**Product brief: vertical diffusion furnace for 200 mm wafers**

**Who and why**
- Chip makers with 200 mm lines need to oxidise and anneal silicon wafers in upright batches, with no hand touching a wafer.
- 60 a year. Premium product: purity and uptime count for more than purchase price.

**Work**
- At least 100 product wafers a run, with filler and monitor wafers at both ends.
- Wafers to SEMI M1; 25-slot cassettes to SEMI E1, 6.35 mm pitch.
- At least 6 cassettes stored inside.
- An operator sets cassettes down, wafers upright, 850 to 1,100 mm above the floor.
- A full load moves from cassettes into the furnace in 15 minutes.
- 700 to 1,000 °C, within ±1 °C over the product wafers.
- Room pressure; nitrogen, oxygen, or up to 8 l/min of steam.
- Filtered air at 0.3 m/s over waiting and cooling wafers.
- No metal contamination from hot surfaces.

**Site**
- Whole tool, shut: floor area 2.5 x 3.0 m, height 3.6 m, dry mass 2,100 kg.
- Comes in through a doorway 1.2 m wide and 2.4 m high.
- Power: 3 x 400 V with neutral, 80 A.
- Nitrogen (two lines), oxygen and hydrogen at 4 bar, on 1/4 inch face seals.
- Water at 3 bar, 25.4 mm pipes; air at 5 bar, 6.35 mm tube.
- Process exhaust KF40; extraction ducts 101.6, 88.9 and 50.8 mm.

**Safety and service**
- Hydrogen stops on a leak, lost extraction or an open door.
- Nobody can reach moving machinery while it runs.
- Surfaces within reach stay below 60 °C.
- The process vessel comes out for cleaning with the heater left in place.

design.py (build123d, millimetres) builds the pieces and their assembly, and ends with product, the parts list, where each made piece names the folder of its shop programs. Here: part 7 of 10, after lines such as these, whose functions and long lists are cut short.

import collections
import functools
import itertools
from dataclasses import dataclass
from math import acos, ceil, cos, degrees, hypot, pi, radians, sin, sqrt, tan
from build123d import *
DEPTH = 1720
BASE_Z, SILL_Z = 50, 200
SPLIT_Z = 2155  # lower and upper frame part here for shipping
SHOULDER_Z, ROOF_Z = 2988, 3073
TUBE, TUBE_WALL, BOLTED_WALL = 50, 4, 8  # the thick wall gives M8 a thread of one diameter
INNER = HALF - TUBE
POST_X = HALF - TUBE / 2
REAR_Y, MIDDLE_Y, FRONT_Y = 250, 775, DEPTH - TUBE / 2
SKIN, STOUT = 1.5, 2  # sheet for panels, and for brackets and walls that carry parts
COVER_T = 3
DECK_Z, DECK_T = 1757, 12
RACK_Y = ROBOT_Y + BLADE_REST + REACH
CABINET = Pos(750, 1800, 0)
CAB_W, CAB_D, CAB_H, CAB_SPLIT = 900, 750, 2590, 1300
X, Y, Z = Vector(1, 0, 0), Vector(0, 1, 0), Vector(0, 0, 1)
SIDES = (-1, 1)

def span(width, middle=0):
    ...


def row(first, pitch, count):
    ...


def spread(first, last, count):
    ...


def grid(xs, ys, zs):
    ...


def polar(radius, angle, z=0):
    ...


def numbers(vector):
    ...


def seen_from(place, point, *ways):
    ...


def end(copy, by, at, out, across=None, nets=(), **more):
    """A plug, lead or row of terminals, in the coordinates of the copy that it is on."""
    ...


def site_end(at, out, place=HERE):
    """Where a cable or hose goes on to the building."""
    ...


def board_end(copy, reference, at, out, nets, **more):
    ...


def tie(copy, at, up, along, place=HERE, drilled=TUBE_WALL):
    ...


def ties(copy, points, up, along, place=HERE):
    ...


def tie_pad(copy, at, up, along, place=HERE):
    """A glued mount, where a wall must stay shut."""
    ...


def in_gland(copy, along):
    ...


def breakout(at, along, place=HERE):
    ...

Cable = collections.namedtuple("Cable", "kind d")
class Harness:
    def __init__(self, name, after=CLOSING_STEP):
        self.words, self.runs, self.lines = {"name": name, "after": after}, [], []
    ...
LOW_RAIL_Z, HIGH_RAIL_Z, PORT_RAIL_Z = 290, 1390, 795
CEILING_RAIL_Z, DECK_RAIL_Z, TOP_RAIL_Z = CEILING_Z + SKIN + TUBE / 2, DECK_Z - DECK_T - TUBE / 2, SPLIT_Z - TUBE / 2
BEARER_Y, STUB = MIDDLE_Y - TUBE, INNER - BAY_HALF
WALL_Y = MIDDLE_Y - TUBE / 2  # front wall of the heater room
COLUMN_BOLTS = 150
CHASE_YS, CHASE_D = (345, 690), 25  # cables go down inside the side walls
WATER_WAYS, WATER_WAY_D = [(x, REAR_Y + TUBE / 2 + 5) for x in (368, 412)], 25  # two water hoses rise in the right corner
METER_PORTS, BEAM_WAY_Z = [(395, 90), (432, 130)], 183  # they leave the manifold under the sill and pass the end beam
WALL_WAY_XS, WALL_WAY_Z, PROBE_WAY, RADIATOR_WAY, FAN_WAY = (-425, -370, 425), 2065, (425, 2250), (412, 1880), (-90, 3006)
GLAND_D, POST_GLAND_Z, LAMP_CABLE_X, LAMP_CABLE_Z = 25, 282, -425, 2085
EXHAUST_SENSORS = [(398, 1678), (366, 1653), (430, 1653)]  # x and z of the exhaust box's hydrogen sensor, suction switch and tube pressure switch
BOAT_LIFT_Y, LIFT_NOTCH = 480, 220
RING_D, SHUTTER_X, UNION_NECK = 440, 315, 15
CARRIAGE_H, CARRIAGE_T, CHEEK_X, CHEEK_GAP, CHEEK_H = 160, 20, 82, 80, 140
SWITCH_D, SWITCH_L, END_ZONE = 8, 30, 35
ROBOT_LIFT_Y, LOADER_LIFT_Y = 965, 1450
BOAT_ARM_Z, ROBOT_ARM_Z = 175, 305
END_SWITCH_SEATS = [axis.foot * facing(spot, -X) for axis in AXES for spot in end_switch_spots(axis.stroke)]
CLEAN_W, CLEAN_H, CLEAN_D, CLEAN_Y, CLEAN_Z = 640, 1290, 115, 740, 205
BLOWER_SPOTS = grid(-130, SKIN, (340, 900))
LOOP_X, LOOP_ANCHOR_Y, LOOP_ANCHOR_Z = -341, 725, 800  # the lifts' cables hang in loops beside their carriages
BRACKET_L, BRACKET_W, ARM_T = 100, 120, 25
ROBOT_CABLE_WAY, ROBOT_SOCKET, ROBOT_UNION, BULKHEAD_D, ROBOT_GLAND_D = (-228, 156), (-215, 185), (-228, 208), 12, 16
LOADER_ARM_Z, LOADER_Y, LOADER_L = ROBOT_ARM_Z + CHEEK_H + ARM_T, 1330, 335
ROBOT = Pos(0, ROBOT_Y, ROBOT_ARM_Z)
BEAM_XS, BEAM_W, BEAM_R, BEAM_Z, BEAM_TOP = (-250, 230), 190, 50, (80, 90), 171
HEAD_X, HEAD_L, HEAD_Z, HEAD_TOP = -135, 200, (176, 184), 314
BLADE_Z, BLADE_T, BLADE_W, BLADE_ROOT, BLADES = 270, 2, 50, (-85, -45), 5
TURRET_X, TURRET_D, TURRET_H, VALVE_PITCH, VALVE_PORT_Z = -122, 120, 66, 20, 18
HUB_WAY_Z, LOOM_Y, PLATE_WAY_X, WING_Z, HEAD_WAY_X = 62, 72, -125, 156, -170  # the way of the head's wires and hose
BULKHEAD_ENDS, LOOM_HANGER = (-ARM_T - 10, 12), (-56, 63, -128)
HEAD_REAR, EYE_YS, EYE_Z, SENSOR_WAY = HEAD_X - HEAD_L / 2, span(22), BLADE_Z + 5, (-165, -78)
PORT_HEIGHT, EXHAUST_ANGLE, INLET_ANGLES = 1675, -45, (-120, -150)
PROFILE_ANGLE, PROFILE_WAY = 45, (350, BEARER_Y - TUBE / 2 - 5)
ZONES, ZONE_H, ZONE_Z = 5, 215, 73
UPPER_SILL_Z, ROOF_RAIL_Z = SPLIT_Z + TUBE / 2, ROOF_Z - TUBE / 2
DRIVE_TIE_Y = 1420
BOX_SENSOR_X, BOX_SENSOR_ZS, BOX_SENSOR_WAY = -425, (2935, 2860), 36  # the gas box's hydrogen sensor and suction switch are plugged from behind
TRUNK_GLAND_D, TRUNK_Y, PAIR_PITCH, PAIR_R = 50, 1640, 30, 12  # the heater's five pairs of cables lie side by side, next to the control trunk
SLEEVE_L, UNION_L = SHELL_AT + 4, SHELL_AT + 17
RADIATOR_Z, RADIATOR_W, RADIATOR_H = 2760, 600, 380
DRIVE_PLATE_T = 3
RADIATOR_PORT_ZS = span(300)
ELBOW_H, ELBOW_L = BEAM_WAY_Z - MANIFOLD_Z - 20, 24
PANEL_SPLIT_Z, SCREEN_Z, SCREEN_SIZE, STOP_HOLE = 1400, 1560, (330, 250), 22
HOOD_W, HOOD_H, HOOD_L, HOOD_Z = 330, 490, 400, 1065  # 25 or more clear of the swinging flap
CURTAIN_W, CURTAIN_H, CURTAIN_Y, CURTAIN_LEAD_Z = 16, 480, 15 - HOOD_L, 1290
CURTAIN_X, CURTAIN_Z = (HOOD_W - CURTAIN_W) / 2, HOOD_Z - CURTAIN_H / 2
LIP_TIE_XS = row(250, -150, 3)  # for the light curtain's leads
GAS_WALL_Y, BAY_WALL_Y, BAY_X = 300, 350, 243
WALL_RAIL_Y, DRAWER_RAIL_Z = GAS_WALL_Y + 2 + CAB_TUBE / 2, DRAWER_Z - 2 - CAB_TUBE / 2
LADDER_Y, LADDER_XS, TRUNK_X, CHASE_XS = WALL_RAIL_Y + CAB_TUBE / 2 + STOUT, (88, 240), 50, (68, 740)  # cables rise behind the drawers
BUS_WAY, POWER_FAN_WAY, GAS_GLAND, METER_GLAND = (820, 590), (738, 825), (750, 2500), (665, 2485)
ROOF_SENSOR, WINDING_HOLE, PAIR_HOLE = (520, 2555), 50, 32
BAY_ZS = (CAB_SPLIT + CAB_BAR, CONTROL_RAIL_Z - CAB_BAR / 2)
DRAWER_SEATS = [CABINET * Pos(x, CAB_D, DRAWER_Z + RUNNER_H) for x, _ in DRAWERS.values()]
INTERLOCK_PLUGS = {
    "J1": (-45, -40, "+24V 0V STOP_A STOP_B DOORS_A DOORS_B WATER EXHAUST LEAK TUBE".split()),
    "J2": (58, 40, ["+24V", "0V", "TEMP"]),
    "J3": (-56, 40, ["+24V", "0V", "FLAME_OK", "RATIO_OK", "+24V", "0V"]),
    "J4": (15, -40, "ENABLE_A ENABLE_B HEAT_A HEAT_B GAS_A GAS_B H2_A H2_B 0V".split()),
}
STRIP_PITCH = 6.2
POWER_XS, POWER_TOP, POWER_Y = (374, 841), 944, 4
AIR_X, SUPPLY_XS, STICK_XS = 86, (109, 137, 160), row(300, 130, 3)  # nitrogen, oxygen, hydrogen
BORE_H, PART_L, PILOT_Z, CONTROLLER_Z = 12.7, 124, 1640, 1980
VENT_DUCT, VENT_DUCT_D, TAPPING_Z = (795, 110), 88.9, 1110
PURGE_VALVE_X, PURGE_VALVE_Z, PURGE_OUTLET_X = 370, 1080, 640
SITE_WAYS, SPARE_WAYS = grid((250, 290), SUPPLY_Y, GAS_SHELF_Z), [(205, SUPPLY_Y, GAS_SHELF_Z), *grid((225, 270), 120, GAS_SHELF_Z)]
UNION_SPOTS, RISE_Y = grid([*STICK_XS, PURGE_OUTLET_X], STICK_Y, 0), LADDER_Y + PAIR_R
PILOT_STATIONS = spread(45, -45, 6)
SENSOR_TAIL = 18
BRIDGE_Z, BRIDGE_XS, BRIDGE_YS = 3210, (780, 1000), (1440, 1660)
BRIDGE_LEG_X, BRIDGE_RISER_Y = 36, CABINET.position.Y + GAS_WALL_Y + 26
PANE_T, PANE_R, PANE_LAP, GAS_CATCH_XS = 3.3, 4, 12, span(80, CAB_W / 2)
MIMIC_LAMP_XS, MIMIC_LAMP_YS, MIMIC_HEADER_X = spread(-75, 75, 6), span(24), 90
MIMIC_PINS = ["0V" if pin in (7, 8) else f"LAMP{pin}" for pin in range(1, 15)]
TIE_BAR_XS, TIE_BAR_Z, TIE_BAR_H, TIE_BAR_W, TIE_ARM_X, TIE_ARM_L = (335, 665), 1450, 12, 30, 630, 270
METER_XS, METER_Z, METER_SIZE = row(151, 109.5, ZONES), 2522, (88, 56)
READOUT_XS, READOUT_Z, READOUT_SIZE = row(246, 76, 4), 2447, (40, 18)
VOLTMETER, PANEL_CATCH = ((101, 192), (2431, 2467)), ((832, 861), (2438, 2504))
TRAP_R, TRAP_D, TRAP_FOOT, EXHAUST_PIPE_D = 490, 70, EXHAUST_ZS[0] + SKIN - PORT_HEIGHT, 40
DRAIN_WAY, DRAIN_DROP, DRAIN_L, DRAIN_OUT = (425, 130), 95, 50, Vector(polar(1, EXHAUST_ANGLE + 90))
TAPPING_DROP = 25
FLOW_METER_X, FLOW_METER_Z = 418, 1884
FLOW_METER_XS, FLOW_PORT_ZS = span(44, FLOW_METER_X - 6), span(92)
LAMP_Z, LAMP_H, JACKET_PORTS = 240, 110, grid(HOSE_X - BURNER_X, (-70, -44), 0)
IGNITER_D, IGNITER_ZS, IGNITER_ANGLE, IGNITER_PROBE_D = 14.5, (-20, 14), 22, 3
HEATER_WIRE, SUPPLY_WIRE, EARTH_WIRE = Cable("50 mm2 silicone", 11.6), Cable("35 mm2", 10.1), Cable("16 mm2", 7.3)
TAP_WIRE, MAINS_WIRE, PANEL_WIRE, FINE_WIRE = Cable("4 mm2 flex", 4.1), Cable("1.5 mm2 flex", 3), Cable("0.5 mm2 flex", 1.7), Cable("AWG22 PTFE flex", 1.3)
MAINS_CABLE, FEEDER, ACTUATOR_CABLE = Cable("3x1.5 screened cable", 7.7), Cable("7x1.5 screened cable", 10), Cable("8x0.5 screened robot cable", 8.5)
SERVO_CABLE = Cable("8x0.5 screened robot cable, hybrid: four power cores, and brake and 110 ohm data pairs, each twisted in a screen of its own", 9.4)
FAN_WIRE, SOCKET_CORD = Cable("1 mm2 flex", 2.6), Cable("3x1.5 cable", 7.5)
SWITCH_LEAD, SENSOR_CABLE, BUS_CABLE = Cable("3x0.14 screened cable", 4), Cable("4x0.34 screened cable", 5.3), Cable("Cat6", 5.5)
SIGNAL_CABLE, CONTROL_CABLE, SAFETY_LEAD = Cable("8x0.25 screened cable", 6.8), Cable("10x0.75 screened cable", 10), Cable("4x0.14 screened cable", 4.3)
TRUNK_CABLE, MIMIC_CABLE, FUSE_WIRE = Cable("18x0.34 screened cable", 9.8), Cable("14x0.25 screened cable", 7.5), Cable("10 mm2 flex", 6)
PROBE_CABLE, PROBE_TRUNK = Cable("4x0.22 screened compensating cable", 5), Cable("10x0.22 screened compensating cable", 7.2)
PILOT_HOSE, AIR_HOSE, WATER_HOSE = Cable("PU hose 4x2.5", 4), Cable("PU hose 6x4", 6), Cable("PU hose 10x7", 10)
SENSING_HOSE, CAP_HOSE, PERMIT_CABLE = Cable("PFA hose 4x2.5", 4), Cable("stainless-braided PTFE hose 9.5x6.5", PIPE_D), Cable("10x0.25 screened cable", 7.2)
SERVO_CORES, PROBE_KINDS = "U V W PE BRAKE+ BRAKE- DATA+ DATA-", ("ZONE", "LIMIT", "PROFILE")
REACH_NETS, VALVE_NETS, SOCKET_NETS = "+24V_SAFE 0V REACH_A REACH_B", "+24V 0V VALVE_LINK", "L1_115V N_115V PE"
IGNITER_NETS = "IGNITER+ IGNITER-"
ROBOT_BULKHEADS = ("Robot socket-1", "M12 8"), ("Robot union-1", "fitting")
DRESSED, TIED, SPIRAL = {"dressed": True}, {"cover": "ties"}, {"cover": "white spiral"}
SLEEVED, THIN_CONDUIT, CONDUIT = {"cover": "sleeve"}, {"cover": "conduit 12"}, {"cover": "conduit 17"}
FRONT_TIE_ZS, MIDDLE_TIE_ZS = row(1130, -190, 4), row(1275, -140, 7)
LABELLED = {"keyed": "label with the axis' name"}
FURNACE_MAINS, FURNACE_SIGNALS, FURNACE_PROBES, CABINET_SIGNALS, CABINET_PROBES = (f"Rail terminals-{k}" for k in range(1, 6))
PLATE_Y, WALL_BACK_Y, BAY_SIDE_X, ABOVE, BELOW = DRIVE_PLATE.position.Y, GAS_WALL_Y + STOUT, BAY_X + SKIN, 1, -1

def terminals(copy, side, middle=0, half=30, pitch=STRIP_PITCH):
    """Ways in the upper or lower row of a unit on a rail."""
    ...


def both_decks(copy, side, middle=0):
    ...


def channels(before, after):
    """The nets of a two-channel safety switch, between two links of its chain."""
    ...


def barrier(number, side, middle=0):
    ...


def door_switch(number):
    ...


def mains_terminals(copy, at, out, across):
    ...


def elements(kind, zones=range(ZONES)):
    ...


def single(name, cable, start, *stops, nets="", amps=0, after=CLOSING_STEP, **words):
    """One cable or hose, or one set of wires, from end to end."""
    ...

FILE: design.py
def wire_bay():
    loom, strip = Harness("Bay"), barrier(1, -1)
    supply = terminals("Power supply-2", BELOW, 0, 62.5, 10)
    floor = ties("Bay shelf-2", grid((450, 720), 520, BAY_ZS[1]), Z, X, CABINET)
    loom.run(strip, (258, 660, 2055), (340, 660, 2060), (330, 520, 2070), (330, 520, 2150), *floor, (828, 520, 2145), (828, 320, 2200), supply, place=CABINET)
    loom.cable(SOCKET_CORD, strip, supply, "L2_CONTROL N PE", 1)
    primary, secondary = (end("Socket transformer-1", "screw", (-60, y, 20), -X, Y, pitch=10) for y in span(60))
    loom.cable(SOCKET_CORD, strip, loom.run(floor[0], primary), "L2_CONTROL N PE", 2)
    single(
        "Socket feed", SOCKET_CORD, secondary, tie("Bay shelf-2", (480, 600, BAY_ZS[1]), Z, polar(1, 225), CABINET), (345, 465, 2150), (345, 465, 1950),
        (326, 365, 1950), end("Twin socket-1", "screw", (0, 24, 14), Y, X, pitch=10), nets=SOCKET_NETS, amps=3.5, place=CABINET,
    )
    for k in (1, 2):
        start, finish = (end(f"Twin socket-{k + (side < 0)}", "screw", (side * 48.5, 0, 14), X * side, Y, pitch=10) for side in (1, -1))
        single(f"Socket link {k}", MAINS_WIRE, start, finish, nets=SOCKET_NETS, amps=3.5, **DRESSED, **SLEEVED)
    loom, supply = Harness("Cabinet 24 V"), terminals("Power supply-2", ABOVE, 0, 62.5, 10)
    fork = loom.run(supply, (828, 320, 2445), (828, 440, 2445), breakout((790, 440, 2445), -X, CABINET), place=CABINET, **DRESSED)
    for copy, x, at, nets in (("Sequencer-1", 765, (-50, 0, 85), "+24V 0V"), (CABINET_SIGNALS, 617, (-80, 0, 48), "+24V +24V_LOOP 0V")):
        load = loom.run(fork, (x, 440, 2445), (x, 440, 2350), end(copy, "ferrule", at, Z, X, pitch=STRIP_PITCH), place=CABINET, **DRESSED)
        loom.wires(MAINS_WIRE, supply, load, nets, 4)


def wire_cabinet_controls():
    loom, drawer = Harness("Cabinet controls"), DRAWER_SEATS[1]
    signals, probes, sequencer = terminals(CABINET_SIGNALS, BELOW), terminals(CABINET_PROBES, BELOW), terminals("Sequencer-1", BELOW, 0, 50, 5)
    top, middle, anchor = ties("Control bay-1", [(BAY_SIDE_X, 420, 1990), (BAY_SIDE_X, 440, 1740), (BAY_SIDE_X, 470, 1400)], X, -Z, CABINET)
    loom.run(probes, top)
    for start, x in ((signals, 537), (sequencer, 715)):
        loom.run(start, (x, 330, 2200), (275, 420, 2190), top, place=CABINET, **TIED)
    loom.run(top, middle, anchor, **SPIRAL)
    carried = tie("Control tray-1", (235 - SKIN, -270, 170), -X, -Z, drawer)
    loom.run(anchor, (257, 470, 1190), (420, 410, 1230), (515, 480, 1220), carried, place=CABINET, **TIED)
    board, permits = (board_end("Interlock board-1", plug, (*INTERLOCK_PLUGS[plug][:2], 21), Z, INTERLOCK_PLUGS[plug][2]) for plug in ("J1", "J4"))
    for plug in (board, permits):
        x = seen_from(drawer.inverse(), plug.at)[0].X
        loom.run(carried, (222, -270, 60), (x + 95, -190, 60), (x + 65, -170, 150), (x, -240, 150), plug, place=drawer)
    coils, contacts = (end("Relay block-1", "screw", (-27, up, 14), -X, Y, pitch=5) for up in (-90, 30))
    loom.run(coils, anchor)
    loom.run(top, (260, 420, 1920), (285, 450, 1820), (275, 490, 1720), contacts, place=CABINET)
    loom.cable(CONTROL_CABLE, signals, board, " ".join(INTERLOCK_PLUGS["J1"][2]), 2)
    loom.cable(PERMIT_CABLE, permits, coils, " ".join(INTERLOCK_PLUGS["J4"][2]), 0.2)
    loom.cable(SENSOR_CABLE, signals, contacts, "+24V DRIVES_ON GAS_ON H2_ON", 1.4)
    lamps = loom.run(middle, end("Relay block-1", "D-sub 15", (-27, -30, 14), -X, Y))
    loom.cable(MIMIC_CABLE, sequencer, lamps, " ".join([*dict.fromkeys(MIMIC_PINS), "GAS_ON"]), 0.02)
    zones, profile = (
        loom.run(carried, (222, -270, 70), (60, -200, 70), (-119, -250, z), end("Zone controller-1", "screw", (-119, -110, z), -Y, X, pitch=6), place=drawer)
        for z in (110, 140)
    )
    limiter = loom.run(
        carried, (222, -270, 80), (110, -220, 110), (73, -220, 225), end("Temperature limiter-1", "screw", (73, -100, 225), -Y, X, pitch=6), place=drawer,
    )
    burner = loom.run(carried, (222, -270, 80), (75, -190, 115), end("Burner controller-1", "screw", (75, -90, 115), -Y, X, pitch=5), place=drawer)
    for kind, instrument in zip(PROBE_KINDS, (zones, limiter, profile)):
        loom.cable(PROBE_TRUNK, probes, instrument, elements(kind))
    loom.cable(SENSOR_CABLE, signals, burner, "FLAME+ FLAME- LAMP_ON", 0.02)
    loom.cable(PROBE_CABLE, signals, burner, IGNITER_NETS)
    loom.cable(SAFETY_LEAD, sequencer, burner, "H2_CALL FLAME_LOST FLOW2 FLOW3", 0.02)  # the flows are looped on from the controllers' own cores
    loom.cable(SENSOR_CABLE, sequencer, zones, "BUS_A BUS_B BUS_0V")
    catch = loom.run(
        middle, (300, 500, 1500), (330, 600, 1335), *ties("Bay shelf-1", grid((460, 720), 620, BAY_ZS[0] + SKIN), Z, X, CABINET),
        door_switch(6), place=CABINET,
    )
    loom.cable(SAFETY_LEAD, signals, catch, channels("DOOR2", "DOOR3"), 0.05)
    x, z = BUS_WAY
    sockets = [[end(f"Thyristor unit-{k}", "pluggable 3.81 3", (side * 12, 70, 190), Z, Y) for side in (1, -1)] for k in range(ZONES, 0, -1)]
    loom.run(
        anchor, (262, 420, 1290), tie_pad("Gas wall-1", (290, WALL_BACK_Y, 1120), Y, -Z, CABINET), (290, 370, 940), (625, 370, 980),
        tie("Cabinet rail-5", (625, LADDER_Y - STOUT, DRAWER_RAIL_Z), Y, -Z, CABINET), (625, 385, 800), (625, 385, z), (x, 385, z), (x, 50, z), (794, 50, 490),
        sockets[0][0], place=CABINET,
    )
    loom.cable(SENSOR_CABLE, sequencer, sockets[0][0], "BUS_A BUS_B BUS_0V")
    for k, ((_, start), (finish, _)) in enumerate(itertools.pairwise(sockets), 1):
        single(f"Thyristor link {k}", SENSOR_CABLE, start, finish, nets="BUS_A BUS_B BUS_0V")
    loom = Harness("Control drawer")
    limit, supply = (board_end("Interlock board-1", plug, (*INTERLOCK_PLUGS[plug][:2], 21), Z, INTERLOCK_PLUGS[plug][2]) for plug in ("J2", "J3"))
    for start, copy, at, nets in (
        (limit, "Temperature limiter-1", (90, -100, 255), "+24V 0V TEMP"),
        (supply, "Burner controller-1", (64, -90, 140), "+24V 0V FLAME_OK RATIO_OK"),
        (supply, "Zone controller-1", (-90, -110, 180), "+24V 0V"),
    ):
        x = seen_from(drawer.inverse(), start.at)[0].X
        load = loom.run(start, (x, -160, at[2]), (at[0], -160, at[2]), end(copy, "screw", at, -Y, X, pitch=8), place=drawer, **DRESSED)
        loom.wires(PANEL_WIRE, start, load, nets, 0.4)


def wire_door():
    loom, strip, bar = Harness("Door"), barrier(3, -1), CAB_D - SKIN - TIE_BAR_H
    carried, fork = ties("Door tie bar-1", grid((350, 500), bar, TIE_BAR_Z), -Y, X, CABINET)
    loom.run(
        strip, tie("Control bay-1", (BAY_SIDE_X, 680, 1420), X, Y, CABINET), (262, 705, 1400), (290, 670, 1380), (310, 727, 1440), carried, fork, place=CABINET,
        **TIED,
    )
    for k in range(1, 4):
        button = end(f"Door button-{k}", "solder", (0, 0, -28), -Z, X, pitch=6)
        loom.wires(PANEL_WIRE, strip, loom.run(fork, (540, 690, 1450), button, place=CABINET), f"+24V BUTTON{k}", 0.02)
    display = end("Door display-1", "pluggable 3.81 4", (111, -35, 490), -Y, X)
    loom.run(fork, *ties("Door tie bar-1", grid(TIE_ARM_X, bar, (1550, 1700)), -Y, Z, CABINET), (672, 660, 1814), display, place=CABINET, **TIED)
    loom.wires(PANEL_WIRE, strip, display, "+24V 0V BUS_A BUS_B", 0.2)
    single(
        "Door feed", SIGNAL_CABLE, end("Sequencer-1", "D-sub 9", (50, -15, 85), Z, X), (665, 490, 2335), (330, 490, 2200), (300, 520, 2000), (300, 520, 1700),
        tie("Control bay-1", (BAY_SIDE_X, 400, 1520), X, -Z, CABINET), barrier(3, 1), nets="+24V 0V BUS_A BUS_B BUTTON1 BUTTON2 BUTTON3", amps=0.2, place=CABINET,
    )
    single(
        "Ribbon", Cable("ribbon 14-way", 1), board_end("Mimic board-1", "J1", (MIMIC_HEADER_X + 3, 0, 14), X, MIMIC_PINS, exit=numbers(-X)),
        *[(x, y, 1567) for x, y in ((310, 726), (400, 620), (350, 570), (275, 690))],
        end("Relay block-1", "IDC 14", (18, -123, 16), Z, Y, nets=MIMIC_PINS, exit=numbers(Y)), place=CABINET,
    )

def wire_gas():
    loom, (x, z) = Harness("Gas"), GAS_GLAND
    sequencer, signals = terminals("Sequencer-1", ABOVE, 0, 50, 5), both_decks(CABINET_SIGNALS, ABOVE, -45)
    gland = breakout((x, 340, z), -Y, CABINET)
    loom.run(sequencer, (715, 325, 2450), (715, 430, 2440), (x, 430, z), gland, place=CABINET, **TIED)
    loom.run(signals, (582, 325, z), (600, 440, z), (x, 440, z), gland, place=CABINET, **TIED)
    high, middle, low, box = (tie_pad("Gas wall-1", (680, GAS_WALL_Y, height), -Y, -Z, CABINET) for height in (2300, 1880, 1460, 1150))
    loom.run(gland, (x, 200, z), high, middle, low, box, place=CABINET, **TIED)
    fork = high
    for k, stick in reversed(list(enumerate(STICK_XS, 1))):
        fork = loom.run(fork, breakout((stick + 55, 210, 2150), -X, CABINET), **TIED)
        controller = loom.run(fork, end(f"Flow controller-{k}", "D-sub 9", (0, 38, 90), Y, Z))
        loom.cable(SENSOR_CABLE, sequencer, controller, f"+24V 0V SET{k} FLOW{k}", 0.3)
    pilots = loom.run(
        fork, (170, 230, 2150), tie_pad("Gas wall-1", (AIR_X, GAS_WALL_Y, 1950), -Y, -Z, CABINET), end("Pilot valves-1", "D-sub 9", (0, 60, 60), Y, Z), place=CABINET
    )
    loom.cable(SIGNAL_CABLE, sequencer, pilots, "VALVE1 VALVE2 VALVE3 VALVE4 PURGE_OFF", 0.1)  # each coil's low side
    loom.cable(SENSOR_CABLE, signals, pilots, "H2_ON GAS_ON", 0.3)  # the feed of the two hydrogen coils, and of the other three
    for start, corners, sensor, nets in (
        (low, [(670, 270, 1300), (440, 220, 1400)], end("Pressure switch-1", "M12 4", (0, 45, 50), Y), "EXHAUST1 EXHAUST"),
        (low, [], end("Leak detector-1", "M12 4", (0, 100, 40), Y), "+24V_LOOP 0V LEAK2 LEAK"),
        (low, [(680, 270, 1330), (GAS_CATCH_XS[0], 150, 1327)], door_switch(5), channels("+24V_LOOP", "DOOR1")),
        (low, [(680, 250, 1345), (GAS_CATCH_XS[1], 120, 1327)], door_switch(7), channels("DOOR1", "DOOR2")),
        (box, [], end("Stop button-1", "screw", (0, 0, -38), -Z, X, pitch=5), channels("+24V_LOOP", "STOP1")),
    ):
        loom.cable(SAFETY_LEAD, signals, loom.run(start, *corners, sensor, place=CABINET), nets, 0.1)
    single(
        "Roof sensor", SAFETY_LEAD, end(CABINET_SIGNALS, "ferrule", (17, 0, 48), Z, X, pitch=STRIP_PITCH), *grid(ROOF_SENSOR[0], 420, (2350, ROOF_SENSOR[1])),
        end("Hydrogen sensor-1", "M12 4", (0, 0, -SENSOR_TAIL), -Z), nets="+24V_LOOP 0V LEAK1 LEAK2", amps=0.1, place=CABINET,
    )
    lid, side = tie_pad("Power box lid-1", (500, 150, POWER_TOP + SKIN), Z, -X, CABINET), tie_pad("Power box lid-1", (POWER_XS[0], 100, 700), -X, -Z, CABINET)
    loom.run(box, (680, 290, 1040), (620, 170, 960), lid, (400, 140, 975), (335, 120, 960), (350, 100, 820), side, place=CABINET)
    for start, (x, y, z), nets in zip((signals, sequencer), SITE_WAYS, ("LEAK 0V", "+24V SITE_GAS_ON SITE_ALARM")):
        loom.cable(SIGNAL_CABLE, start, loom.run(side, (360, 95, 560), (x, y, z + 80), site_end((x, y, z - 20), Z, CABINET), place=CABINET), nets, 0.05)


def wire_meters():
    loom, (x, z), lane = Harness("Meters"), METER_GLAND, 100
    sequencer = end("Sequencer-1", "D-sub 25", (50, 15, 85), Z, X)
    meters = [(f"Ammeter-{k}", at, METER_Z, f"AMPS{k} AMPS{k}_0V") for k, at in enumerate(METER_XS, 1)]
    meters += [(f"Flow readout-{k}", at, READOUT_Z, f"+5V READ{k} 0V") for k, at in enumerate(READOUT_XS, 1)]
    meters += [("Voltmeter-1", sum(VOLTMETER[0]) / 2, sum(VOLTMETER[1]) / 2, "VOLTS VOLTS_0V")]
    forks = {at: breakout((at + 40, lane, z), -X, CABINET) for at in METER_XS[::-1]}
    loom.run(sequencer, (x, 470, 2365), (x, 470, z), in_gland("Meter gland-1", -Y), (x, lane, z), *forks.values(), place=CABINET, **DRESSED, **TIED)
    for copy, at, height, nets in meters:
        fork, meter = forks[min(forks, key=lambda near: abs(near - at))], end(copy, "screw", (0, -45, 0), -Y, X, pitch=8)
        loom.wires(PANEL_WIRE, sequencer, loom.run(fork, (at, lane, z), (at, lane, height), meter, place=CABINET, **DRESSED), nets, 0.02)


def wire_trunk():
    loom = Harness("Trunk")
    below = breakout((TRUNK_X, RISE_Y, CAB_H - 40), Z, CABINET)
    (x, rise_y, _), top = seen_from(CABINET, (TRUNK_X, RISE_Y, 0))[0], BRIDGE_Z + 35
    inside = breakout((0, TRUNK_Y, ROOF_Z - 50), -Z)
    air_pads = [tie_pad("Gas wall-1", (TRUNK_X, WALL_BACK_Y, z), Y, Z, CABINET) for z in (1750, 2000, 2250)]
    for start, corners, finish, turns, lines in (
        (
            barrier(2, -1, 28), [(258, 700, 1943), (365, 700, 2000), (365, 520, 2040), (365, 520, 2220), (TRUNK_X, 420, 2300)], terminals(FURNACE_MAINS, ABOVE, -60), [],
            [(FEEDER, "L1_DRIVES L2_FANS L3_TORCH N N N PE", 5)],
        ),
        (
            both_decks(CABINET_SIGNALS, ABOVE, 45), [(492, 335, 2490), (300, 420, 2440), (TRUNK_X, 400, 2400)], both_decks(FURNACE_SIGNALS, ABOVE, -40), [],
            [
                (TRUNK_CABLE, f"+24V 0V +24V_LOOP {channels('STOP1', 'STOP')} {channels('DOOR3', 'DOORS')} WATER LEAK1 EXHAUST1 TUBE DRIVES_ON LAMP_ON", 1.2),
                (PROBE_CABLE, f"FLAME+ FLAME- {IGNITER_NETS}", 0),
            ],
        ),
        (
            terminals(CABINET_PROBES, ABOVE), [(345, 335, 2490), (240, 420, 2470), (TRUNK_X, 400, 2430)], terminals(FURNACE_PROBES, ABOVE), [],
            [(PROBE_TRUNK, elements(kind), 0) for kind in PROBE_KINDS],
        ),
        (
            end("Sequencer-1", "RJ45", (0, 0, 85), Z, X), [(715, 530, 2350), (TRUNK_X, 450, 2350)], end("Motion controller-1", "RJ45", (-120, 15, 85), Z, X),
            [(-30, TRUNK_Y, 2565)], [(BUS_CABLE, "", 0)],
        ),
        (
            end("Pilot valves-1", "fitting", (0, 0, 0), -Z), [(AIR_X - 5, 335, PILOT_Z), *air_pads],
            end("Air valves-1", "fitting", (0, 15, 70), Z), [(20, TRUNK_Y, 2800), (200, 1600, 2565)], [(AIR_HOSE, "", 0)],
        ),
        (
            end("Earth stud-2", "ring M8", (0, 0, 6), X, Z), [(TRUNK_X, 320, 2470)], end("Earth stud-3", "ring M8", (0, 0, 6), Y, Z), [(-40, TRUNK_Y, 2930), (-90, 1455, 2930)],
            [(EARTH_WIRE, "PE", 0)],
        ),
    ):
        loom.run(start, *corners, below, place=CABINET)
        loom.run(inside, *turns, finish)
        for cable, nets, amps in lines:
            (loom.wires if cable is EARTH_WIRE else loom.cable)(cable, start, finish, nets, amps)
    loom.run(
        below, in_gland("Trunk gland-2", Z), tie("Cable bridge-1", (x, BRIDGE_RISER_Y, 2860), Y, Z), (x, rise_y, top),
        *ties("Cable bridge-1", grid(x, (2030, 1780), BRIDGE_Z), Z, -Y), *ties("Cable bridge-1", grid((660, 395, 130), TRUNK_Y, BRIDGE_Z), Z, -X),
        (0, TRUNK_Y, top), in_gland("Trunk gland-1", -Z), inside, **TIED,
    )


def wire_drive_plate():
    loom, mains = Harness("Drive plate"), terminals(FURNACE_MAINS, BELOW, 70)
    plugs = [end(f"Servo drive-{k}", "pluggable 5.08 6", (8, 50, 158), Z, Y, **LABELLED) for k in range(1, 6)]
    loom.run(
        mains, (-210, 1466, 2650), tie("Drive plate-1", (-260, PLATE_Y, 2650), Y, -X), (-385, 1452, 2650), tie("Drive plate-1", (-385, PLATE_Y, 2520), Y, -Z),
        (-385, 1452, 2485), (-308, 1660, 2485), (-308, 1660, 2360), plugs[0], **DRESSED, **TIED,
    )
    loom.wires(MAINS_WIRE, mains, plugs[0], "L1_DRIVES N PE", 6)
    for k, (start, finish) in enumerate(itertools.pairwise(plugs), 1):
        loom.wires(MAINS_WIRE, start, loom.run(start, finish), "L1_DRIVES N PE", 5)
        single(f"Drive link {k}", BUS_CABLE, *(end(f"Servo drive-{k + n}", "RJ45", (0, 75, 110 + 25 * n), Y, X) for n in (0, 1)))
    single(
        "Drive bus", BUS_CABLE, end("Motion controller-1", "RJ45", (-130, -15, 85), Z, X), (-20, 1610, 2535), end("Servo drive-5", "RJ45", (0, 75, 110), Y, X),
    )
    single(
        "Supply feed", MAINS_WIRE, terminals(FURNACE_MAINS, ABOVE, 80), (-220, 1466, 2860), (-310, 1466, 2860), terminals("Power supply-1", ABOVE, 0, 62.5, 10),
        nets="L1_DRIVES N PE", amps=1, **DRESSED,
    )
    single(
        "Furnace 24 V", MAINS_WIRE, terminals("Power supply-1", BELOW, -20, 62.5, 10), terminals("Motion controller-1", ABOVE, 140, 50), nets="+24V 0V", amps=2,
        **DRESSED,
    )
    single(
        "Load feed", MAINS_WIRE, terminals("Power supply-1", BELOW, 15, 62.5, 10), terminals("Safety relay-1", ABOVE, 0, 50), nets="+24V_LOAD", amps=4, **DRESSED
    )
    single(
        "Safe 24 V", FAN_WIRE, end("Safety relay-1", "ferrule", (0, 0, 85), Z, Y, pitch=5), *grid((-325, -270), PLATE_Y + 130, 2550),
        end("Motion controller-1", "ferrule", (120, 0, 85), Z, Y, pitch=5), nets="+24V_SAFE MOVE_OK 0V", amps=4, **DRESSED,
    )
    single(
        "Air valves", PANEL_WIRE, end("Motion controller-1", "pluggable 3.81 7", (-150, 0, 20), -X, Y), end("Air valves-1", "pluggable 3.81 7", (48, 0, 20), X, Y),
        nets="SHUTTER_OPEN SHUTTER_SHUT STAGE_IN STAGE_OUT 0V VACUUM 0V", amps=0.1, **DRESSED,
    )
    loom, enable = Harness("Enable"), both_decks(FURNACE_SIGNALS, BELOW, 78)
    inputs = loom.run(enable, terminals("Motion controller-1", ABOVE, -135, 50, 5), **DRESSED)
    loom.wires(PANEL_WIRE, enable, inputs, "DRIVES_ON TABLE1_OPEN TABLE1_SHUT TABLE2_OPEN TABLE2_SHUT 0V", 0.1)  # 0V joins the two supplies
    plugs = [end(f"Servo drive-{k}", "pluggable 3.81 4", (8, 0, 158), Z, Y, **LABELLED) for k in range(5, 0, -1)]
    high, low = tie_pad("Motion controller-1", (0, 1497, 2586), X, Y), tie_pad("Servo drive-5", (2.5, 1560, 2360), X, -Z)
    loom.run(enable, (-18, 1466, 2680), (5, 1462, 2640), (5, 1462, 2586), high, (6, 1560, 2586), low, (12, 1660, 2310), plugs[0], **DRESSED, **SLEEVED)
    loom.wires(PANEL_WIRE, enable, plugs[0], "DRIVES_ON 0V", 0.1)
    for start, finish in itertools.pairwise(plugs):
        loom.wires(PANEL_WIRE, start, loom.run(start, finish), "DRIVES_ON 0V", 0.1)
    loom, mains, (x, z) = Harness("Roof fans"), terminals(FURNACE_MAINS, ABOVE, 30), FAN_WAY
    fork = loom.run(
        mains, (-150, 1500, 2880), (x, 1510, z), tie("Top tie-4", (x, DRIVE_TIE_Y - 12, ROOF_Z - TUBE), -Z, -Y),
        tie("Cable web-1", (-PAIR_R - COVER_T, 1235, 3040), -X, -Y), **TIED,
    )
    for k in (1, 2):
        loom.cable(MAINS_CABLE, mains, loom.run(fork, mains_terminals(f"Roof fan-{k}", (0, -86, 22), -Y, Z)), "L2_FANS N PE", 0.15)


def wire_axis(loom, number, drive, inputs, motor_way, switch_ways):
    """The servo's one cable for power, brake and encoder, and the leads of both end switches."""
    socket = end(f"Servo case-{number}", "M17 8", *(((-30, 0, 100), -X) if number == 4 else ((0, 0, 145), Z)))
    loom.cable(SERVO_CABLE, drive, loom.run(*motor_way, socket), SERVO_CORES, 2.5)
    for k, way in enumerate(switch_ways, 2 * number - 1):
        _, side = seen_from(END_SWITCH_SEATS[k - 1].inverse(), (0, 0, 0), Y)
        switch = end(f"End switch-{k}", "lead", side * (SWITCH_D / 2) + Z * (SWITCH_L - 3), side)
        loom.cable(SWITCH_LEAD, inputs, loom.run(*way, switch), f"+24V 0V END{k}", 0.02)


def motor_plug(number):
    return end(f"Servo drive-{number}", "pluggable 3.81 8", (0, -75, 110), -Y, Z, **LABELLED)


def wire_front_axes():
    loom, inputs, loader, rack, y = Harness("Front axes"), terminals("Motion controller-1", BELOW, -70, 50), motor_plug(1), motor_plug(2), 1580
    deck, high, low = (tie(f"Long rail-{k}", (-INNER, y, z), X, -Z) for k, z in ((3, DECK_RAIL_Z), (2, HIGH_RAIL_Z), (1, LOW_RAIL_Z)))
    loom.run(inputs, tie("Drive plate-1", (-200, PLATE_Y, 2415), Y, -X), (-368, 1456, 2425), tie("Drive plate-1", (-368, PLATE_Y, 2250), Y, -Z), deck, **TIED)
    loom.run(rack, (-230, 1558, 2050), (-440, y, 1980), deck)
    post = ties("Front post-1", grid(-POST_X, FRONT_Y - TUBE / 2, FRONT_TIE_ZS), -Y, -Z)
    floor = ties("Cross rail-2", grid((-300, 80, 260), RACK_Y + COLUMN_BOLTS / 2, LOW_RAIL_Z - TUBE / 2), -Z, X)
    loom.run(deck, high, *post, low, (-440, y, 225), (-425, 1290, 225), *floor, **TIED)
    wire_axis(
        loom, 3, loader, inputs, [loader, tie("Long rail-3", (-INNER, LOADER_LIFT_Y, DECK_RAIL_Z + 12), X, -Z)],
        [[post[-1], (-470, 1640, 340)], [high, (-444, y, 1340), (-470, 1610, 1290)]],
    )
    wire_axis(
        loom, 4, rack, inputs, [floor[2], (340, 1280, 190), (420, RACK_Y, 190)],
        [[start, (x, 1270, 245), (x, 1225, 245), (x, 1225, 308)] for start, x in zip(floor, (-185, 185))],
    )
    actuator = end("Loader actuator-1", "M12 8", (-30, 28, 28), -X)
    loom.run(
        post[0], tie("Deck bearer-3", (-220, FRONT_Y - TUBE / 2, PORT_RAIL_Z), -Y, -Z), (-220, 1665, 280), (LOOP_X, 1515, 280),
        tie("Arm bracket-3", (LOOP_X, LOADER_LIFT_Y + BRACKET_W / 2, ROBOT_ARM_Z + CHEEK_H / 2), Y, Z, drilled=0), (LOOP_X, 1522, 530),
        (-320, 1425, 520), *(tie("Loader arm-1", (x, y, LOADER_ARM_Z), Z, polar(1, turn), drilled=ARM_T) for x, y, turn in ((-305, 1382, -70), (-180, 1348, 0))),
        actuator,
    )
    loom.cable(ACTUATOR_CABLE, inputs, actuator, "+24V_SAFE 0V LOADER_A LOADER_B", 1.7)


def wire_rear_axes():
    loom, inputs, lift, boat, turn = Harness("Rear axes"), terminals("Motion controller-1", BELOW, 70, 50), motor_plug(3), motor_plug(4), motor_plug(5)
    vacuum = end("Air valves-1", "fitting", (40, -50, 30), -Y)
    first, second, third = ties("Long top rail-1", grid(-INNER, (1330, 1130, 930), TOP_RAIL_Z), X, -Y)
    loom.run(inputs, (-220, 1466, 2440), (-400, 1460, 2450), tie("Drive plate-1", (-400, PLATE_Y, 2280), Y, -Z), (-400, 1470, 2125), first, **TIED)
    sill = tie("Floor beam-5", (-280, DRIVE_TIE_Y, SPLIT_Z), -Z, -X)
    for start, x in ((lift, -160), (boat, -90), (turn, -20)):
        loom.run(start, (x, 1545, 2130), (-190, 1425, 2135), sill)
    loom.run(vacuum, tie("Drive plate-1", (160, PLATE_Y, 2250), Y, -Z), (150, 1462, 2125), tie("Floor beam-5", (0, DRIVE_TIE_Y, SPLIT_Z), -Z, -X), sill)
    loom.run(sill, first, **TIED)
    loom.run(first, second, third, **TIED)
    hole, chase = (WALL_WAY_XS[0], WALL_Y + 40, WALL_WAY_Z), (-POST_X, CHASE_YS[1])
    fork = loom.run(third, hole, breakout((hole[0], 725, WALL_WAY_Z), -Y), **TIED)
    above = loom.run(fork, (-450, 660, WALL_WAY_Z), breakout((*chase, 1680), -Z))
    rear = ties("Middle post-1", grid(-POST_X, WALL_Y, MIDDLE_TIE_ZS), -Y, -Z)
    wire_axis(
        loom, 1, boat, inputs, [fork, (-396, BOAT_LIFT_Y, WALL_WAY_Z)],
        [[above, (*chase, 1500), *rear, (-470, 740, 215), tie("Base side beam-1", (-POST_X, 620, SILL_Z), Z, -Y)], [above, (*chase, 1620)]],
    )
    post = ties("Middle post-1", grid(-INNER, MIDDLE_Y + 5, spread(1900, 1620, 3)), X, -Z)
    side = tie("Long rail-2", (-INNER, 1075, HIGH_RAIL_Z), X, -Z)
    loom.run(second, (-435, 1075, 2125), tie("Long rail-3", (-INNER, 1075, DECK_RAIL_Z), X, -Z), side)
    column = [tie_pad("Lift column-1", (-INNER, 1055, z), -X, -Z) for z in spread(1170, 420, 4)]
    wire_axis(
        loom, 2, lift, inputs, [second, (-430, ROBOT_LIFT_Y, 2110), tie("Long rail-3", (-INNER, ROBOT_LIFT_Y, DECK_RAIL_Z + 12), X, -Z)],
        [[side, (-447, 1075, 1340), (-465, 1075, 1280), *column], [side, (-447, 1075, 1330), (-460, 1075, 1290)]],
    )
    liner = ties("Middle liner-1", grid(SKIN - INNER, 730, (1380, 1150)), X, -Z)
    anchor = tie("Loop anchor-1", (LOOP_X, LOOP_ANCHOR_Y, LOOP_ANCHOR_Z), Y, -Z)
    loom.run(third, (-430, 840, 2120), (-435, 830, 2000), *post, *liner, anchor, **TIED)
    carried = tie("Arm bracket-2", (LOOP_X, ROBOT_LIFT_Y - BRACKET_W / 2, ROBOT_ARM_Z + CHEEK_H / 2), -Y, Z, drilled=0)
    loom.run(anchor, (LOOP_X, 732, 200), (LOOP_X, 898, 200), carried, cover="grey braid")
    rise = (LOOP_X, 116, 182)
    motor = end("Turn motor case-1", "Micro-Fit 2x3", (0, 20, -92), Y, X)
    socket, union = (end(copy, by, (0, 0, BULKHEAD_ENDS[1]), Z) for copy, by in ROBOT_BULKHEADS)
    loom.run(carried, rise, (*ROBOT_CABLE_WAY, 175), in_gland("Robot gland-1", -Z), (*ROBOT_CABLE_WAY, -100), (-90, 170, -100), motor, place=ROBOT)
    loom.cable(SERVO_CABLE, turn, motor, "U V W PE DATA+ DATA-", 1)
    loom.cable(ACTUATOR_CABLE, inputs, loom.run(carried, rise, (*ROBOT_SOCKET, 175), socket, place=ROBOT), f"{REACH_NETS} {VALVE_NETS}", 1.2)
    loom.cable(PILOT_HOSE, vacuum, loom.run(carried, rise, (*ROBOT_UNION, 175), union, place=ROBOT))


def wire_robot():
    """Up the hollow spindle, in a rolling loop beside the reach slide, and through the turret to the valves."""
    loom, valve_z = Harness("Robot", "@robot"), HEAD_TOP + 3 + VALVE_PORT_Z
    socket, union = (end(copy, by, (0, 0, BULKHEAD_ENDS[0]), -Z) for copy, by in ROBOT_BULKHEADS)
    below = tie("Loom hanger-1", Vector(LOOM_HANGER) + X * STOUT, X, -Y, ROBOT)
    for start, spot in ((socket, ROBOT_SOCKET), (union, ROBOT_UNION)):
        loom.run(start, (*spot, -130), (-50, 150, -128), below, place=ROBOT, **TIED)
    turning = tie("Beam plate-1", (-60, LOOM_Y, BEAM_Z[0]), -Z, -X, ROBOT, 10)
    beam = tie("Beam plate-1", (20, LOOM_Y, BEAM_Z[1]), Z, X, ROBOT, 10)
    slider = tie("Reach slider-1", (HEAD_X - 6, LOOM_Y, WING_Z), Z, -X, ROBOT, 6)
    head = breakout((HEAD_WAY_X, 0, 215), Z, ROBOT)
    loom.run(below, (-50, 0, -130), *grid(0, 0, (-130, HUB_WAY_Z - 40)), *grid(0, (0, 40, LOOM_Y), HUB_WAY_Z), turning, place=ROBOT)
    loom.run(turning, (-125, LOOM_Y, 70), (-150, LOOM_Y, 100), (-110, LOOM_Y, 120), (-60, LOOM_Y, 95), beam, place=ROBOT, **TIED)
    loom.run(beam, *grid(71, LOOM_Y, (94, 160)), slider, place=ROBOT, **SLEEVED)
    loom.run(slider, (-185, LOOM_Y, 160), (-180, 30, 158), (HEAD_WAY_X, 0, 156), head, place=ROBOT)
    reach = end("Reach motor case-1", "JST XH 4", (0, -21, -18), -Y, X)
    loom.wires(FINE_WIRE, socket, loom.run(turning, (-125, LOOM_Y, 70), (-145, LOOM_Y, 115), (-220, LOOM_Y, 115), reach, place=ROBOT), REACH_NETS, 1.2)
    outlet, inlet, plug = (
        end("Vacuum valves-1", by, (8, y, VALVE_PORT_Z), X, Z, after="Vacuum valves-1")
        for by, y in zip(("fitting", "fitting", "JST XH 3"), row(-VALVE_PITCH, VALVE_PITCH, 3))
    )
    plug.words["fitted_in_place"] = True
    loom.wires(FINE_WIRE, socket, loom.run(head, (-130, 15, 275), (-130, VALVE_PITCH, valve_z), plug, place=ROBOT), VALVE_NETS, 0.2)
    loom.cable(PILOT_HOSE, union, loom.run(head, (-135, 0, 275), (-135, 0, valve_z), inlet, place=ROBOT))
    single(
        "Blade vacuum", PILOT_HOSE, end("Blade post-1", "fitting", (BLADE_ROOT[0], 0, BLADE_Z - 20), -X), (-130, -5, BLADE_Z - 20), (-130, -VALVE_PITCH, valve_z),
        outlet, after="Blade post-1", place=ROBOT,
    )
    loom, sensor = Harness("Mapping", "Vacuum valves-1"), end("Mapping sensor-1", "lead", (12, -30, 0), -Y, Z)
    plug = end("Vacuum valves-1", "JST XH 5", (-10, -46, 16), -Y, X, fitted_in_place=True)
    loom.run(
        sensor, (-223, -60, EYE_Z), (-190, -78, EYE_Z), *grid(*SENSOR_WAY, (EYE_Z, 350)), (-230, -85, HEAD_TOP + 19), plug, place=ROBOT, cover="green sleeve",
        **DRESSED,
    )
    loom.wires(FINE_WIRE, sensor, plug, "+24V 0V WAFER_SEEN", 0.1)


def wire_services():
    loom, mains, signals = Harness("Services"), terminals(FURNACE_MAINS, BELOW, -40), both_decks(FURNACE_SIGNALS, BELOW, -18)
    plate = ties("Drive plate-1", grid((20, 260), PLATE_Y, 2640), Y, X) + ties("Drive plate-1", grid(390, PLATE_Y, (2480, 2260)), Y, -Z)
    loom.run(mains, *plate, **TIED)
    loom.run(signals, plate[1], **TIED)
    torch = both_decks(FURNACE_SIGNALS, ABOVE, 60)
    loom.run(torch, (0, 1466, 2870), (-30, 1570, 2870), (-70, 1560, 2640), (-50, 1460, 2640), plate[0], **TIED)

    def load(net, amps, *way):
        loom.cable(MAINS_CABLE, mains, loom.run(*way), f"{net} N PE", amps)

    def switch(nets, *way, start=signals):
        loom.cable(SAFETY_LEAD, start, loom.run(*way), nets, 0.05)

    def sensor_plug(copy, **more):
        return end(copy, "M12 4", (0, 0, -SENSOR_TAIL), -Z, keyed="label with the sensor's name", **more)

    def table(number, *way):
        copy = f"Rotary case-{number}"
        for side in SIDES:
            valve = end("Air valves-1", "fitting", (40 - 32 * number + 8 * side, -50, 30), -Y)
            loom.run(valve, plate[-1])
            loom.cable(PILOT_HOSE, valve, loom.run(*way, end(copy, "fitting", (side * 18, -55, 22), -Y)))
        loom.cable(SWITCH_LEAD, signals, loom.run(*way, end(copy, "M8 4", (0, -55, 22), -Y)), f"+24V_LOOP TABLE{number}_OPEN TABLE{number}_SHUT", 0.02)

    switch(channels("DOOR7", "DOORS"), plate[2], (370, 1560, 2215), door_switch(4))
    deck, high, low = (tie(f"Long rail-{k}", (INNER, 1580, z), -X, -Z) for k, z in ((6, DECK_RAIL_Z), (5, HIGH_RAIL_Z), (4, LOW_RAIL_Z)))
    loom.run(plate[-1], deck, high, **TIED)
    loom.cable(SENSOR_CABLE, signals, loom.run(deck, (430, 1600, 1600), end("Touch screen-1", "M12 4", (-165, 24, 40), -X)), "+24V PE 0V", 1)
    bus = end("Motion controller-1", "RJ45", (-150, -30, 30), -X, Y)
    loom.run(bus, (60, 1478, 2520), (120, 1470, 2380), plate[-1])
    loom.cable(BUS_CABLE, bus, loom.run(deck, (430, 1600, 1560), end("Touch screen-1", "RJ45", (-165, 24, 0), -X, Z)))
    switch(channels("STOP1", "STOP"), deck, (435, 1590, 1500), (330, 1590, 1500), end("Stop button-2", "screw", (0, 0, -38), -Z, X, pitch=5))
    table(2, loom.run(high, (435, 1590, 1250), (380, 1690, 1150), breakout((260, 1690, 1100), -X)))
    guard = end("Motion controller-1", "pluggable 3.81 6", (-150, -28, 56), -X, Y)
    loom.run(guard, (80, 1504, 2522), (135, 1475, 2390), plate[-1])
    lip = [tie("Port panel-1", (x, DEPTH - 15, PANEL_SPLIT_Z - 1), -Y, -X, drilled=0) for x in LIP_TIE_XS]
    loom.run(high, (440, 1590, 1290), (370, 1690, 1330), *lip)
    for start, side, stick, half, nets in (
        (lip[0], 1, "Light curtain-2", "Port hood-1", "+24V 0V CURTAIN1 CURTAIN2"), (lip[2], -1, "Light curtain-1", "Port hood-2", "+24V 0V")
    ):
        x, pad = side * CURTAIN_X, tie_pad(half, (side * HOOD_W / 2, DEPTH + 120, CURTAIN_LEAD_Z), X * -side, Y)
        plug = end(stick, "M8 4", (0, -12 * side, CURTAIN_LEAD_Z - CURTAIN_Z), Y * -side)
        loom.run(start, (x, DEPTH - 60, 1380), *grid(x, (DEPTH - 60, DEPTH), CURTAIN_LEAD_Z), pad, plug)
        loom.cable(SAFETY_LEAD, guard, plug, nets, 0.1)
    post = ties("Front post-2", grid(POST_X, FRONT_Y - TUBE / 2, FRONT_TIE_ZS), -Y, -Z)
    switch(channels("DOOR6", "DOOR7"), high, *post, low, (440, 1580, 210), (370, 1580, 207), door_switch(3))
    first, second = ties("Long top rail-2", grid(INNER, (1300, 980), TOP_RAIL_Z), -X, -Y)
    loom.run(plate[-1], (390, 1480, 2110), first, second, **TIED)
    load("L2_FANS", 0.5, first, (430, 1200, 2110), (420, 1200, 1830), mains_terminals("Ceiling filter-1", (300, -125, 85), X, Y))

    right, chase = breakout((WALL_WAY_XS[2], 725, WALL_WAY_Z), -Y), (POST_X, CHASE_YS[1])
    below = loom.run(second, (WALL_WAY_XS[2], 820, WALL_WAY_Z), right, (440, 630, WALL_WAY_Z), (*chase, 1850), breakout((*chase, 1690), -Z), **TIED)
    table(1, below, (*chase, 1640), (400, 600, 1625), (SHUTTER_X, 500, 1605))
    rail = loom.run(below, (*chase, 1620), tie("Short rail-3", (POST_X, 600, CEILING_RAIL_Z + TUBE / 2), Z, -Y))
    rail = loom.run(rail, tie("Short rail-4", (POST_X, 450, DECK_RAIL_Z - TUBE / 2), -Z, -Y))
    sensors = ("Hydrogen sensor-2", "+24V_LOOP 0V LEAK0"), ("Suction switch-1", "+24V_LOOP EXHAUST0"), ("Suction switch-2", "CAP_SHUT TUBE")
    for (copy, nets), (x, z) in zip(sensors, EXHAUST_SENSORS):
        switch(nets, rail, (POST_X, 405, 1688), (x, 325, z), sensor_plug(copy, after="Suction switch-2"), start=torch)
    post = ties("Middle post-2", grid(POST_X, WALL_Y, MIDDLE_TIE_ZS[:5]), -Y, -Z)
    loom.run(below, (*chase, 1480), *post)
    for k, start in enumerate((post[-1], post[0]), 1):
        load("L2_FANS", 0.3, start, (POST_X - 5, WALL_Y - 8, CLEAN_Z + BLOWER_SPOTS[k - 1][2]), mains_terminals(f"Blower-{k}", (0, 0, 12), Vector(5, 0, -2).normalized(), Y))
    deck = [
        tie("Heater deck-1", (x, y, DECK_Z), Z, polar(1, turn), drilled=DECK_T) for x, y, turn in ((345, 480, 270), (325, 250, 250), (200, 85, 225))
    ]
    switch(channels("DOOR5", "DOOR6"), right, (400, 620, WALL_WAY_Z), (350, 580, 1770), *deck, (142, 27, 1762), end("Door catch-2", "M8 4", (15, 12, 10), X))

    across = ties("Top tie-1", grid((280, 40, -200), MIDDLE_Y + TUBE / 2, TOP_RAIL_Z), Y, -X)
    left, chase = tie("Short top rail-1", (-INNER, 480, TOP_RAIL_Z), X, -Y), (-POST_X, CHASE_YS[0])
    wall = breakout((WALL_WAY_XS[1], 725, WALL_WAY_Z), -Y)
    loom.run(second, *across, (-290, 870, 2110), (WALL_WAY_XS[1], 870, WALL_WAY_Z), wall, **TIED)
    loom.run(wall, left, **SLEEVED)
    burner = loom.run(left, in_gland("Cable gland-3", -Y), (LAMP_CABLE_X, 100, LAMP_CABLE_Z), breakout((LAMP_CABLE_X, 100, 2160), Z))
    load("L3_TORCH", 3.5, burner, mains_terminals("Lamp heater-1", (-42, 34, -LAMP_H / 2), -Z, Y))
    loom.cable(
        PROBE_CABLE, signals, loom.run(burner, end("Lamp heater-1", "spring", (-44, 15, -LAMP_H / 2), -Z, Y, pitch=3.5)), "FLAME+ FLAME- LAMP_ON 0V", 0.02,
    )
    probe = end("Injector-1", "lead", polar(10, IGNITER_ANGLE, 5), Vector(polar(1, IGNITER_ANGLE)))
    igniter = loom.run(burner, (-410, 145, 2240), (-410, 145, 2400), (-360, 150, 2463), (-357, 85, 2463), probe)
    loom.cable(PROBE_CABLE, torch, igniter, IGNITER_NETS)
    switch(channels("DOOR4", "DOOR5"), left, door_switch(8))
    post = ties("Shoulder post-1", grid(-POST_X, REAR_Y + TUBE / 2, spread(2300, 2740, 3)), Y, Z)
    loom.run(left, (-425, 350, TOP_RAIL_Z), (-425, 310, 2230), *post)
    for copy, z, nets in zip(("Hydrogen sensor-3", "Suction switch-3"), BOX_SENSOR_ZS, ("+24V_LOOP 0V LEAK0 LEAK1", "EXHAUST0 EXHAUST1")):
        switch(nets, post[-1], (BOX_SENSOR_X - 10, 345, z - 60), (BOX_SENSOR_X, 345, z), sensor_plug(copy))
    post = ties("Rear post-1", grid(-POST_X, REAR_Y + TUBE / 2, spread(1380, 420, 7)), Y, -Z)
    above = loom.run(left, (-440, 400, 2100), (-465, 300, 2020), tie("Rear post-1", (-POST_X, REAR_Y + TUBE / 2, 1890), Y, -Z))
    between = loom.run(above, (*chase, 1790), breakout((*chase, 1690), -Z))
    switch("+24V_LOOP 0V CAP_SHUT", between, end("End switch-9", "lead", (SWITCH_D / 2, 0, SWITCH_L - 3), X), start=torch)
    loom.run(between, (*chase, 1500), *post)
    switch(
        "+24V_LOOP WATER", post[-1], (-485, CHASE_YS[0] + 5, POST_GLAND_Z), (-425, CHASE_YS[0], POST_GLAND_Z), (-432, 250, POST_GLAND_Z),
        (-432, 190, POST_GLAND_Z), end("Flow switch-1", "screw", (0, 16, -85), Y, X, pitch=6),
    )
    switch(
        channels("DOOR3", "DOOR4"), post[-1], *grid((-485, -390), CHASE_YS[0], POST_GLAND_Z), (-330, 240, 210), tie_pad("Base end beam-1", (-240, 200, SILL_Z), Z, X),
        (-100, 180, 206), door_switch(1),
    )


def wire_thermocouples():
    loom, strip, (x, z) = Harness("Thermocouples"), terminals(FURNACE_PROBES, BELOW), PROBE_WAY
    sill = tie("Short sill rail-2", (POST_X, 560, SPLIT_Z + TUBE), Z, -Y)
    post = ties("Shoulder post-2", grid(POST_X, REAR_Y + TUBE / 2, (2450, 2670)), Y, Z)
    plate, wall = tie("Drive plate-1", (395, PLATE_Y, 2670), Y, X), breakout((x, 705, z), -Y)
    behind = ties("Drive plate-1", grid(360, PLATE_Y - DRIVE_PLATE_T, (2500, 2340)), -Y, -Z)
    rail = ties("Long sill rail-2", grid(POST_X, (1180, 980), SPLIT_Z + TUBE), Z, -Y)
    loom.run(
        strip, (260, 1480, 2660), plate, (470, 1455, 2670), (470, 1425, 2590), (360, 1430, 2590), *behind, (365, 1425, 2235), (450, 1290, 2220), *rail,
        (x, 830, z), wall, sill, tie("Short sill rail-2", (POST_X, 410, SPLIT_Z + TUBE), Z, -Y), (POST_X, 290, 2215), *post, **TIED,
    )
    for k, way in enumerate(([sill, (420, 460, 2215), (370, 420, 1990)], [sill, (430, 430, 2215)], [sill], post[:1], post[1:])):
        probe = loom.run(*way, end(f"Thermocouple-{k + 1}", "lead", (0, 0, 26), Z))
        loom.cable(PROBE_CABLE, strip, probe, f"{elements('ZONE', [k])} {elements('LIMIT', [k])}")
    bearer = tie("Deck bearer-2", (PROFILE_WAY[0], BEARER_Y - TUBE / 2, DECK_RAIL_Z + 10), -Y, -Z)
    loom.run(wall, (430, 570, z), tie("Short top rail-2", (INNER, 570, TOP_RAIL_Z), -X, -Z), bearer)
    profile = loom.run(bearer, (*PROFILE_WAY, PORT_HEIGHT), end("Profile gland-1", "lead", (0, 0, UNION_L), Z))
    loom.cable(PROBE_TRUNK, strip, profile, elements("PROFILE"))


def lay_air_hoses():
    """Pilot air to the five gas valves, and the pressures of duct and trap to their switches."""
    valves = [("Gas valve-1", 0, 1), ("Gas valve-2", 1, 1), ("Block valve-1", 2, 1), ("Gas valve-3", 2, 2)]
    ways = [
        (copy, [(STICK_XS[k] - 40, 150, PILOT_Z + up), (STICK_XS[k], 150, CONTROLLER_Z - level * PART_L)]) for (copy, k, level), up in zip(valves, PILOT_STATIONS)
    ]
    pad = tie_pad("Gas wall-1", (200, GAS_WALL_Y, 1370), -Y, -Z, CABINET)
    ways.append(("Purge shutoff-1", [(200, 180, 1612), (200, 295, 1480), pad, (200, 290, 1280), (340, 150, 1150), (PURGE_VALVE_X, 160, PURGE_VALVE_Z)]))
    for k, (up, (valve, way)) in enumerate(zip(PILOT_STATIONS, ways), 1):
        single(f"Pilot hose {k}", PILOT_HOSE, end("Pilot valves-1", "fitting", (44, up, 120), X), *way, end(valve, "fitting", (0, 0, 82), Z), place=CABINET)
    single(
        "Suction hose", PILOT_HOSE, end("Pressure switch-1", "fitting", (0, -45, 50), -Y), (440, 245, 1085), (500, 205, 1080), (VENT_DUCT[0], 230, TAPPING_Z),
        end("Vent duct-1", "fitting", (0, VENT_DUCT_D / 2, TAPPING_Z - CAB_H - SKIN), Y), place=CABINET,
    )
    single(
        "Trap hose", SENSING_HOSE, end("Condensate trap-1", "fitting", DRAIN_OUT * (TRAP_D / 2) - Z * TAPPING_DROP, DRAIN_OUT),
        end("Suction switch-2", "fitting", (0, 0, 35), Z), after="Condensate trap-1",
    )


def lay_drain_hose():
    single(
        "Drain hose", WATER_HOSE, end("Condensate trap-1", "fitting", DRAIN_OUT * DRAIN_L - Z * DRAIN_DROP, DRAIN_OUT), (*DRAIN_WAY, PORT_HEIGHT - DRAIN_DROP),
        end("Drain floor-1", "fitting", (*DRAIN_WAY, SKIN), Z), after="Condensate trap-1",
    )

def lay_water_hoses():
    """Manifold, first flow meter, radiator, second flow meter and back."""
    ports = [[end(f"Flow meter-{k}", "fitting", (0, 0, z), Y, after="Flow meter-2") for z in FLOW_PORT_ZS] for k in (1, 2)]
    for k, ((x, _), (way_x, way_y), liner_y) in enumerate(zip(METER_PORTS, WATER_WAYS, (300, 335))):
        single(
            f"Meter hose {k + 1}", WATER_HOSE, end(f"Hose elbow-{k + 1}", "fitting", (0, ELBOW_L, ELBOW_H), Y), (x, liner_y, BEAM_WAY_Z),
            *ties("Right liner-1", grid(INNER - SKIN, liner_y, spread(370, 1330, 5)), -X, Z),
            *(tie(f"Deck stub-{n}", (way_x, REAR_Y + TUBE / 2, z), Y, Z) for n, z in ((3, CEILING_RAIL_Z + 8), (4, DECK_RAIL_Z + 8))),
            (way_x, way_y, FLOW_METER_Z + FLOW_PORT_ZS[k]), ports[k][k], after="@manifold",
        )
    pair, wall, back = Harness("Radiator hoses", "Flow meter-2"), in_gland("Hose gland-1", Y), MIDDLE_Y + TUBE / 2
    post = ties("Roof post-3", grid(POST_X - 5, back, (2400, 2690)), Y, Z)
    pair.run(wall, (395, 840, RADIATOR_WAY[1]), tie("Floor beam-4", (385, back, UPPER_SILL_Z), Y, Z), *post)
    for k, (start, z) in enumerate(zip(post, RADIATOR_PORT_ZS)):
        pair.run(ports[k][1 - k], wall)
        pair.cable(WATER_HOSE, ports[k][1 - k], pair.run(start, end("Radiator-1", "fitting", (RADIATOR_W / 2 + 40, 50, z), X)))
